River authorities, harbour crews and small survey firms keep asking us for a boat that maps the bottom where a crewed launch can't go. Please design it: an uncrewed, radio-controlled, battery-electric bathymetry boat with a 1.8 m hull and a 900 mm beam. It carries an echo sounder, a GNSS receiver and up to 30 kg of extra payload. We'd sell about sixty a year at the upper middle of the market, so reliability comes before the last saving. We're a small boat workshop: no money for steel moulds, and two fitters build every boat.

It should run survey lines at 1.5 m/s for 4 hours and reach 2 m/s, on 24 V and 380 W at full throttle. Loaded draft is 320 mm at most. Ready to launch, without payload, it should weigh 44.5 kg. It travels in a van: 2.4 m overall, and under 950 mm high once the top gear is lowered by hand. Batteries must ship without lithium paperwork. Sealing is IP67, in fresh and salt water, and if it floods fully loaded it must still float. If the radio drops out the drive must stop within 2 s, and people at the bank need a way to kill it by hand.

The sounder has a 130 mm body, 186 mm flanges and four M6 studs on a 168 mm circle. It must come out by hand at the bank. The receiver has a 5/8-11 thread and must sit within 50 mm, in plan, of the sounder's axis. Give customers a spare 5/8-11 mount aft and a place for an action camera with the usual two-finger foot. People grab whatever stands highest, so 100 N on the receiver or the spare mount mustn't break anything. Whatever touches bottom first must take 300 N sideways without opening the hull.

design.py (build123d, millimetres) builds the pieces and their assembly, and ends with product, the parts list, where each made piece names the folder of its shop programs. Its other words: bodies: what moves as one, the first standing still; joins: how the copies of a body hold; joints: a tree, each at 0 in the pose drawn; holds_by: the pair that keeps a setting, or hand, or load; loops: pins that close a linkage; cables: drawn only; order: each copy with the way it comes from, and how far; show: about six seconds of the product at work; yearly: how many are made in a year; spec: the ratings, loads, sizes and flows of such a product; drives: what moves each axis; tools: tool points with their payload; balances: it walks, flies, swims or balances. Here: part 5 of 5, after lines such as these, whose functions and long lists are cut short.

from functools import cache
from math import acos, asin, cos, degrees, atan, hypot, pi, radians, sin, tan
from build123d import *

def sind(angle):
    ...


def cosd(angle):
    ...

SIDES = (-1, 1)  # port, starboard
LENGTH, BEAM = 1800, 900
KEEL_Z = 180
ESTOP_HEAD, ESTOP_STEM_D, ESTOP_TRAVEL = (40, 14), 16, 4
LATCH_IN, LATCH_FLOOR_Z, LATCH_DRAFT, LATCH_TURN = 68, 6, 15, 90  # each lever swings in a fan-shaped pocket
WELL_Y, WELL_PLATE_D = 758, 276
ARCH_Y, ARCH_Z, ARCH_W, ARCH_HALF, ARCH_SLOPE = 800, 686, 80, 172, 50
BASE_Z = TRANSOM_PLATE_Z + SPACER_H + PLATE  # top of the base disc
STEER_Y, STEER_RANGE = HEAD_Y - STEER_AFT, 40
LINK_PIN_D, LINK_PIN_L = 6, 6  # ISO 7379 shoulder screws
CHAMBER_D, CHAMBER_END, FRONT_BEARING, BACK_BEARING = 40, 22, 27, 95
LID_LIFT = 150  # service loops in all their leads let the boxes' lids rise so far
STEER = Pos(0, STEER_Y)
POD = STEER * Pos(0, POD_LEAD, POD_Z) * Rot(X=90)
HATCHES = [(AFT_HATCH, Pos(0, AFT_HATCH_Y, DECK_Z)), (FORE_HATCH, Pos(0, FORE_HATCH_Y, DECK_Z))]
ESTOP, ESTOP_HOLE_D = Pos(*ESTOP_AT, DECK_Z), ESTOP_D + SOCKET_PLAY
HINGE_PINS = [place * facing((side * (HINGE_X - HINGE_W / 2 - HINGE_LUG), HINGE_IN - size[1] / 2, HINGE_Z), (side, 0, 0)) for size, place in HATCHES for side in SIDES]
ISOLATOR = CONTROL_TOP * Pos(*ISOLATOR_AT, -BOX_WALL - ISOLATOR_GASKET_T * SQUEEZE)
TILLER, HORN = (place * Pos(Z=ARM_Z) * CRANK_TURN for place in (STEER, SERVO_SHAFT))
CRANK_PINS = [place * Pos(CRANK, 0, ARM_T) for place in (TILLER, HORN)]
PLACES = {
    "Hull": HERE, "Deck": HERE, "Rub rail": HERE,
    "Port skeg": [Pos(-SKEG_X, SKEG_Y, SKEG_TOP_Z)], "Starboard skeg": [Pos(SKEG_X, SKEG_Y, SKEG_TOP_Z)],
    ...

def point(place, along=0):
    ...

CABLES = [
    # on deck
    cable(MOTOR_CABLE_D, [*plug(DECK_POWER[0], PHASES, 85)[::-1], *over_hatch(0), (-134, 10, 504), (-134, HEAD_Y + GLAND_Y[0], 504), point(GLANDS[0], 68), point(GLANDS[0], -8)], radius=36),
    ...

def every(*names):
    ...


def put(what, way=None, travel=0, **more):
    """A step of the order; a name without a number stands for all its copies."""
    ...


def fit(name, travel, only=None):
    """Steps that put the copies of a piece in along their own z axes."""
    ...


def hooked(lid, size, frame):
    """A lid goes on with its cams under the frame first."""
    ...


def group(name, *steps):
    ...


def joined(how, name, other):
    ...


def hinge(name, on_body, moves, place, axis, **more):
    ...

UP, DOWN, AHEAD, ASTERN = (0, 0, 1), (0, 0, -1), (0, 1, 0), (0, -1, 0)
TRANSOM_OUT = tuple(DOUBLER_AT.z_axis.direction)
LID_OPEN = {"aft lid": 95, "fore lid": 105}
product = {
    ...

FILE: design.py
    "bodies": {
        "frame": ["Hull-1"],
        "leg": [*every("Steering tube", "Tube flange", "Saddle O-ring", "Saddle screw", "Pod housing", "Anode", "Anode screw", "Nose cap", "Nose screw", "Nose O-ring", "Tail cap", "Tail screw", "Tail O-ring", "Lip seal",
                       "Bearing outer ring", "Stator", "Duct", "Duct sleeve", "Collar", "Collar screw", "Tiller", "Tiller screw", "Tube bung"), "Link pin-1", "Link washer-1", "Pinch bolt-1", "Pinch nut-1"],
        "propeller": every("Propeller shaft", "Rotor", "Rotor key", "Bearing inner ring", "Thrust washer", "Drive pin", "Propeller", "Propeller washer", "Propeller nut"),
        "horn": [*every("Servo shaft", "Servo horn", "Horn screw"), "Link pin-2", "Link washer-2", "Pinch bolt-2", "Pinch nut-2"],
        "link": ["Link-1"], "aft lid": ["Aft hatch lid-1"], "fore lid": ["Fore hatch lid-1"],
        "port latch": ["Aft latch-1"], "starboard latch": ["Aft latch-2"], "fore latch": ["Fore latch-1"], "key": ["Isolator key-1"], "stop button": ["Emergency stop button-1"],
    },
    "joins": [
        # methacrylate adhesive
        *[pair for name in ("Deck", "Skeg doubler", "Transom doubler", "Port knee", "Starboard knee", "Aft bearer", "Fore bearer", "Well tube", "Well ring") for pair in joined("glue", name, "Hull-1")],
        *[pair for name in ("Well tube", "Well backing", "Connector backing", "Handle backing", "Foot backing", "Mast backing") for pair in joined("glue", name, "Deck-1")],
        ["Well ring-1", "Well tube-1", "glue"], ["Port knee-1", "Mast backing-1", "glue"], ["Starboard knee-1", "Mast backing-1", "glue"],
        *[[strip, doubler, "glue"] for strip, doubler in zip(every("Skeg strip"), every("Skeg doubler"))],
        # polyurethane adhesive under pads and blocks, which methacrylate would attack
        *[[pad, seat, "glue"] for pad, seat in zip(every("Side foam"), [seat for doubler in every("Skeg doubler") for seat in (doubler, doubler, "Hull-1")])],
        *[[block, seat, "glue"] for block, seat in zip(every("Buoyancy block", "Small buoyancy block"), [*every("Side foam"), "Deck-1", "Hull-1", "Hull-1", "Deck-1"])],
        *[[f"Buoyancy block-{k}", strip, "glue"] for strip, blocks in zip(every("Skeg strip"), ((1, 2), (4, 5))) for k in blocks],
        *[pair for name in ("Rub rail", "Aft hatch frame", "Fore hatch frame", "Handle", "Arch foot", "Mast disc") for pair in joined("glue", name, "Deck-1")],
        *[pair for name in ("Port bracket", "Starboard bracket", "Port skeg", "Starboard skeg", "Drain socket") for pair in joined("glue", name, "Hull-1")],
        ["Heat plate-1", "Control box-1", "glue"], ["Drain socket-1", "Transom doubler-1", "glue"],  # the sealant also fills the gap round the drain's barrel
        # self-adhesive foam and pad, and foam tape under the light modules
        ["Aft hatch seal-1", "Aft hatch frame-1", "glue"], ["Fore hatch seal-1", "Fore hatch frame-1", "glue"], ["Battery pad-1", "Battery cradle-1", "glue"], ["Battery liner-1", "Battery cradle-1", "glue"],
        ["Heat pad-1", "Equipment tray-1", "glue"], ["Radio modem-1", "Comms box-1", "glue"],
        *[pair for name in ("Pack combiner", "Fuse block", "Contactor", "Shunt regulator", "Control receiver") for pair in joined("glue", name, "Control box-1")],
        # epoxy in the masts and round the stator, retaining compound under the keyed rotor
        ["Mast socket-1", "Fore mast-1", "glue"], ["Mast stud-1", "Fore mast-1", "glue"], ["Mast socket-2", "Aft mast-1", "glue"], ["Mast socket-3", "Aft mast-1", "glue"],
        ["Stator-1", "Pod housing-1", "glue"], ["Rotor-1", "Propeller shaft-1", "glue"],
        ["Battery cradle-1", "Battery strap-1", "tie"],  # it closes by hook and loop
        ["Camera-1", "Camera mount-1", "clamp"],  # the thumb screw draws the fingers shut
        ["Tiller-1", "Steering tube-1", "clamp"], ["Servo horn-1", "Servo shaft-1", "clamp"],
        ["Steering tube-1", "Tube flange-1", "weld"],  # TIG, all round
        *[[pin, frame, "press"] for pin, frame in zip(every("Hinge pin"), 2 * ["Aft hatch frame-1"] + 2 * ["Fore hatch frame-1"])],
        *joined("press", "Clinch nut", "Equipment tray-1"), ["Tube bung-1", "Steering tube-1", "press"],
        *joined("press", "Well stud", "Well backing-1"), *[[nut, foot, "press"] for nut, foot in zip(every("Knob nut"), every("Arch foot"))], ["Camera nut-1", "Camera mount-1", "press"],
        ["Bush-1", "Lower housing-1", "press"], ["Bush-2", "Upper housing-1", "press"],  # the collar between their flanges keeps both in
        ["Drive pin-1", "Propeller shaft-1", "press"],  # the propeller's hub covers both its ends
        ["Bearing outer ring-1", "Pod housing-1", "press"], *joined("press", "Bearing inner ring", "Propeller shaft-1"), *joined("press", "Lip seal", "Tail cap-1"), *joined("press", "Duct sleeve", "Duct-1"),
        # Screws in tapped metal get thread locker, or jointing compound under water, and cables are tied to adhesive mounts every 200 mm; none of it is drawn
    ],
    "joints": [
        hinge("steering", "frame", "leg", STEER * Pos(Z=BASE_Z), UP, range=[-STEER_RANGE, STEER_RANGE]),
        hinge("propeller", "leg", "propeller", POD * Pos(Z=BACK_BEARING), AHEAD),
        hinge("servo", "frame", "horn", HORN, UP),
        hinge("link", "horn", "link", CRANK_PINS[1] * Pos(Z=LINK_PIN_L / 2), UP),
        # The lids have no stays: open, they lean just past upright, and a hand steadies them
        hinge("aft lid", "frame", "aft lid", HINGE_PINS[0], (1, 0, 0), range=[0, LID_OPEN["aft lid"]], after={"port latch": LATCH_TURN, "starboard latch": LATCH_TURN}, holds_by="hand"),
        hinge("fore lid", "frame", "fore lid", HINGE_PINS[2], (1, 0, 0), range=[0, LID_OPEN["fore lid"]], after={"fore latch": LATCH_TURN}, holds_by="hand"),
        # The latches' stem O-rings and the detents of isolator and emergency stop lie inside the bought units and aren't drawn
        hinge("port latch", "aft lid", "port latch", PLACES["Aft latch"][0], DOWN, range=[0, LATCH_TURN], holds_by=["Aft latch-1", "Aft hatch lid-1"]),
        hinge("starboard latch", "aft lid", "starboard latch", PLACES["Aft latch"][1], DOWN, range=[0, LATCH_TURN], holds_by=["Aft latch-2", "Aft hatch lid-1"]),
        hinge("fore latch", "fore lid", "fore latch", PLACES["Fore latch"][0], DOWN, range=[0, LATCH_TURN], holds_by=["Fore latch-1", "Fore hatch lid-1"]),
        hinge("isolator", "frame", "key", ISOLATOR * Pos(Z=14), UP, range=[0, 90], holds_by=["Isolator key-1", "Isolator-1"]),
        {"name": "emergency stop", "type": "slide", "on": "frame", "moves": "stop button", "at": list(ESTOP.position), "axis": list(DOWN), "range": [0, ESTOP_TRAVEL],
         "holds_by": ["Emergency stop button-1", "Emergency stop-1"]},
    ],
    "loops": [{"between": ["link", "leg"], "at": list(point(CRANK_PINS[0], LINK_PIN_L / 2)), "axis": list(UP)}],
    "drives": [
        {"joint": "steering", "by": ["Servo case-1", "Servo shaft-1"], "rated": 6, "peak": 10, "speed": 90, "brake": False},  # through horn, link and tiller, 1:1
        {"joint": "propeller", "by": ["Stator-1", "Rotor-1"], "rated": 1.3, "peak": 2.4, "speed": 14400, "brake": False},
    ],
    "tools": [{"on": "Sonar-1", "at": [0, WELL_Y, KEEL_Z], "payload_kg": 30}],  # the whole boat's payload, which well, arch and hull share
    "balances": True,  # it floats; ashore it leans forward onto skegs and keel, and wants a cradle
    "cables": CABLES,
    "order": [
        put("Hull"), put("Well tube", UP, 250), put("Well ring", UP, 250), *fit("Skeg doubler", 30), *fit("Skeg strip", 40), *fit("Side foam", 30), put(["Aft bearer", "Fore bearer"], UP, 200),
        put("Transom doubler", [-v for v in TRANSOM_OUT], 30), *fit("Drain socket", 30), *fit("Drain screw", 25), *fit("Drain nut", 15), *fit("Drain seal", 10), *fit("Drain plug", 30),
        put(["Port knee", "Starboard knee"], UP, 200),
        put(["Port bracket", "Starboard bracket"], TRANSOM_OUT, 80), *fit("Transom bolt", 30), *fit("Transom nut", 20),
        put(["Port skeg", "Starboard skeg"], DOWN, 60), *fit("Skeg screw", 25),
        group("tray", put("Equipment tray"), *fit("Clinch nut", 10)),
        put("@tray", UP, 200), put("Battery cradle", UP, 200), *fit("Tray screw", 30), put("Battery pad", UP, 200), put("Battery liner", UP, 200),
        put("Heat pad", UP, 20), *fit("Buoyancy block", 150, only=range(1, 7)), *fit("Small buoyancy block", 200, only=(1, 2)),
        group("aft mast", put("Aft mast"), put("Mast socket-2", DOWN, 45), put("Mast socket-3", UP, 45)),
        group("connector plate", put("Connector plate"),
              put(["Motor socket-1", "Sonar socket", "Deck signal socket", "Servo socket-1", "Camera socket-1", "Control coax socket-1", "Data coax socket-1"], UP, 25),
              *fit("Deck power nut", 20), *fit("Deck signal nut", 20), *fit("Coax nut", 20, only=(1, 2))),
        group("well backing", put("Well backing"), put("Well stud", DOWN, 30)),
        *[group(f"foot {k}", put(f"Arch foot-{k}"), *fit("Knob nut", 10, only=(k,))) for k in (1, 2)],
        group("deck", put("Deck"), put(["Buoyancy block-7", "Small buoyancy block-3", "@well backing", "Connector backing", "Handle backing", "Foot backing", "Mast backing"], DOWN, 160),
              put(["Aft hatch frame", "Fore hatch frame", "Handle", "@foot 1", "@foot 2", "Connector gasket", "Mast disc", "Breather"], UP, 40), *fit("Breather nut", 15),
              put(["Emergency stop", "Emergency stop button"], UP, 30), *fit("Emergency stop nut", 20),
              *fit("Hatch screw", 25), *fit("Hatch washer", 20), *fit("Hatch nut", 20), *fit("Handle screw", 70), *fit("Handle nut", 20), *fit("Foot screw", 30), *fit("Foot nut", 20),
              put("@connector plate", UP, 40), *fit("Connector screw", 30),
              put("@aft mast", UP, 40), put("Mast bolt-2", DOWN, 45)),
        put("@deck", UP, 150), put("Rub rail", in_place="wound"),  # the rail is warmed and pushed on over both flanges, from the stern round
        group("control lid", put("Control lid"), put("Isolator gasket", DOWN, 20), put("Isolator", DOWN, 40), *fit("Isolator screw", 20),
              put("Isolator key", UP, 25, turn={"at": list(ISOLATOR.position), "axis": list(UP), "angle": 90}),
              put("Auxiliary switch", DOWN, 30), *fit("Switch boot", 20),
              put(["Supply socket-1", "Servo socket-2", "Emergency stop socket", "Control coax socket-2"], UP, 25), *fit("Signal socket nut", 20, only=(1, 2, 3)), *fit("Coax nut", 20, only=(3,))),
        group("control box", put("Control box"), put(["Motor socket-2", "Control power socket"], AHEAD, 25), *fit("Power socket nut", 20),
              put("Heat plate", UP, 80), put("Speed controller", UP, 80), *fit("Controller screw", 20),
              put(["Control board", "Control receiver", "Pack combiner", "Fuse block", "Contactor", "Shunt regulator"], UP, 80), *fit("Control board screw", 15),
              put("@control lid", UP, LID_LIFT), *fit("Control lid screw", 30)),  # each lid is wired while it is held up on its service loops
        group("comms lid", put("Comms lid"), put(["Supply socket-2", "Camera socket-2", "Data coax socket-2"], UP, 25), *fit("Signal socket nut", 20, only=(4, 5)), *fit("Coax nut", 20, only=(4,))),
        group("comms box", put("Comms box"), *fit("Comms socket", 25), *fit("Signal socket nut", 20, only=(6, 7, 8)),
              put(["Comms board", "Radio modem"], UP, 70), *fit("Comms board screw", 15), put("@comms lid", UP, LID_LIFT), *fit("Comms lid screw", 30)),
        put("@control box", UP, 260), put("@comms box", UP, 260), *fit("Box screw", 15), put(["Motor plug-2", "Inner power plug"], path=[[0, 15, 0], [0, 0, 130], [0, -40, 0], [0, 0, 120]]), *fit("Inner signal plug", 20),
        put(["Supply plug", "Servo plug-2", "Emergency stop plug", "Camera plug-2", "Control coax plug-2", "Data coax plug-2"], UP, 20),
        *[put(pack, UP, 240) for pack in every("Battery pack")], put("Battery strap", in_place="tied"), put("Pack plug", path=[[0, 15, 0], [0, 0, 62], [0, -110, 0], [0, 0, 120]]),
        put(["Aft hatch seal", "Fore hatch seal"], UP, 20),
        hooked(["Aft hatch lid", "Aft latch"], *HATCHES[0]), hooked(["Fore hatch lid", "Fore latch"], *HATCHES[1]), *fit("Hinge pin", 150),
        group("sonar", put("Sonar"), put("Sonar adapter", DOWN, 30), *fit("Adapter screw", 35), *fit("Sonar spacer", 90),
              put("Well plate", UP, 70), *fit("Sonar nut", 25), put("Cable cleat", UP, 30), *fit("Cleat screw", 15)),
        put("@sonar", UP, 270), *fit("Lock washer", 25), *fit("Wing nut", 25),
        put("Transom plate", UP, 40), put("Disc spacer", UP, 20),
        group("base", put("Base disc"), put("Lower housing", UP, 30), put("Bush-1", UP, 40), *fit("Housing bolt", 30), *fit("Housing nut", 20),
              put(["Pillar", "Head web"], UP, 20), *fit("Pillar foot screw", 25), *fit("Web foot screw", 25)),
        put("@base", UP, 60), *fit("Head bolt", 45), *fit("Head nut", 20), put("Collar", UP, 20),
        group("head", put("Head plate"), put("Upper housing", DOWN, 20), put("Bush-2", DOWN, 40), *fit("Upper housing screw", 25), *fit("Stop post", 15), *fit("Stop bolt", 30), *fit("Stop nut", 15),
              put(["Servo case", "Servo shaft"], DOWN, 40), *fit("Servo screw", 20)),
        put("@head", UP, 100), *fit("Pillar top screw", 25), *fit("Web top screw", 25),
        group("tube", put("Steering tube"), put("Tube flange", DOWN, 15)),
        group("shaft", put("Propeller shaft"), put("Rotor key", UP, 10), put("Rotor", AHEAD, 70),
              put(["Bearing inner ring-1", "Bearing outer ring-1"], AHEAD, 15), put(["Bearing inner ring-2", "Bearing outer ring-2"], ASTERN, 100)),
        group("tail", put("Tail cap"), put("Lip seal-1", AHEAD, 45), put("Lip seal-2", AHEAD, 35), put("Tail O-ring", AHEAD, 12)),
        group("nose", put("Nose cap"), put("Nose O-ring", ASTERN, 12)), group("duct", put("Duct"), *fit("Duct sleeve", 10)),
        # the housing is warmed to 80 C, so that it slips over the front bearing
        group("pod", put("Pod housing"), put("Stator", ASTERN, 80), put("@shaft", ASTERN, 90), put("@tail", ASTERN, 100),
              *fit("Thrust washer", 55), put("Drive pin", UP, 30), put("@duct", ASTERN, 90), *fit("Tail screw", 35), put("Propeller", ASTERN, 60), *fit("Propeller washer", 25), *fit("Propeller nut", 25),
              put("@nose", AHEAD, 20), *fit("Nose screw", 45), put("Saddle O-ring", UP, 15), put("@tube", UP, 20), *fit("Saddle screw", 25),
              *fit("Anode", 15), *fit("Anode screw", 20), put("Tube bung", UP, 20)),
        put("@pod", DOWN, 400), *fit("Collar screw", 25), put(["Tiller", "Servo horn"], UP, 30), *fit("Tiller screw", 15), *fit("Horn screw", 15), *fit("Pinch bolt", 28), *fit("Pinch nut", 10),
        put("Link washer", UP, 10), put("Link", UP, 10), put("Link pin", UP, 25),
        group("dome", put("Dome"), *fit("Gland seal", 5), *fit("Gland", 15), *fit("Dome motor socket", 12), *fit("Dome servo socket", 12), *fit("Pod plug", 20), *fit("Servo plug", 20, only=(3,))),
        put("@dome", UP, 60), *fit("Dome screw", 15),
        # the receiver is screwed home on the bare mast, without its whip
        group("fore mast", put("Fore mast"), put("Mast socket-1", DOWN, 45), put("Mast stud", UP, 45), put(["Receiver body", "Receiver radome"], UP, 30)),
        group("camera mount", put("Camera mount"), *fit("Camera nut", 10)),
        group("arch", put("Arch top"), *[put(leg, (side * sind(ARCH_SLOPE), 0, cosd(ARCH_SLOPE)), 20) for leg, side in zip(every("Arch leg"), SIDES)], *fit("Lap screw", 25), *fit("Lap nut", 20),
              put(["Fore mast flange", "@camera mount", "Compass", "Antenna socket"], UP, 40), *fit("Flange screw", 25), *fit("Flange nut", 20), *fit("Mount screw", 25), *fit("Mount nut", 20),
              *fit("Compass nut", 20), *fit("Antenna nut", 35)),
        put("@arch", UP, 80), *fit("Leg screw", 25), *fit("Arch knob", 25), *fit("Leg nut", 20),
        put("Camera", UP, 30), *fit("Camera screw", 30), *fit("Antenna", 20),
        # The mast is held with the receiver's panels fore and aft while its bolt is tightened; from then on the receiver screws home at that heading.
        # The whip goes on last, behind the arch, and comes off first.
        put("@fore mast", UP, 20), put("Mast bolt-1", DOWN, 45), put("Receiver whip", path=[[0, 0, -8], [0, -60, 0]]),
        put(["Motor plug-1", "Sonar plug", "Deck signal plug", "Servo plug-1", "Camera plug-1", "Control coax plug-1", "Data coax plug-1"], UP, 20), *fit("Instrument plug", 20),
    ],
    "show": [
        {"move": {"propeller": 720}, "seconds": 0.8, "steady": True},
        {"move": {"steering": STEER_RANGE, "propeller": 1800}, "seconds": 1},
        {"move": {"steering": -STEER_RANGE, "propeller": 3240}, "seconds": 1.5},
        {"move": {"steering": 0, "propeller": 3960}, "seconds": 0.8},
        {"move": {"emergency stop": ESTOP_TRAVEL}, "seconds": 0.2},
        {"move": {"fore latch": LATCH_TURN}, "seconds": 0.3},
        {"move": {"fore lid": 80}, "seconds": 0.8},
        {"move": {"fore lid": 0}, "seconds": 0.7},
        {"move": {"fore latch": 0, "emergency stop": 0}, "seconds": 0.3},
    ],
    "spec": {"grams": 44500, "size": [None, BEAM, None], "volts": 24, "watts": 380, "ip": 67, "run_hours": 4},
}
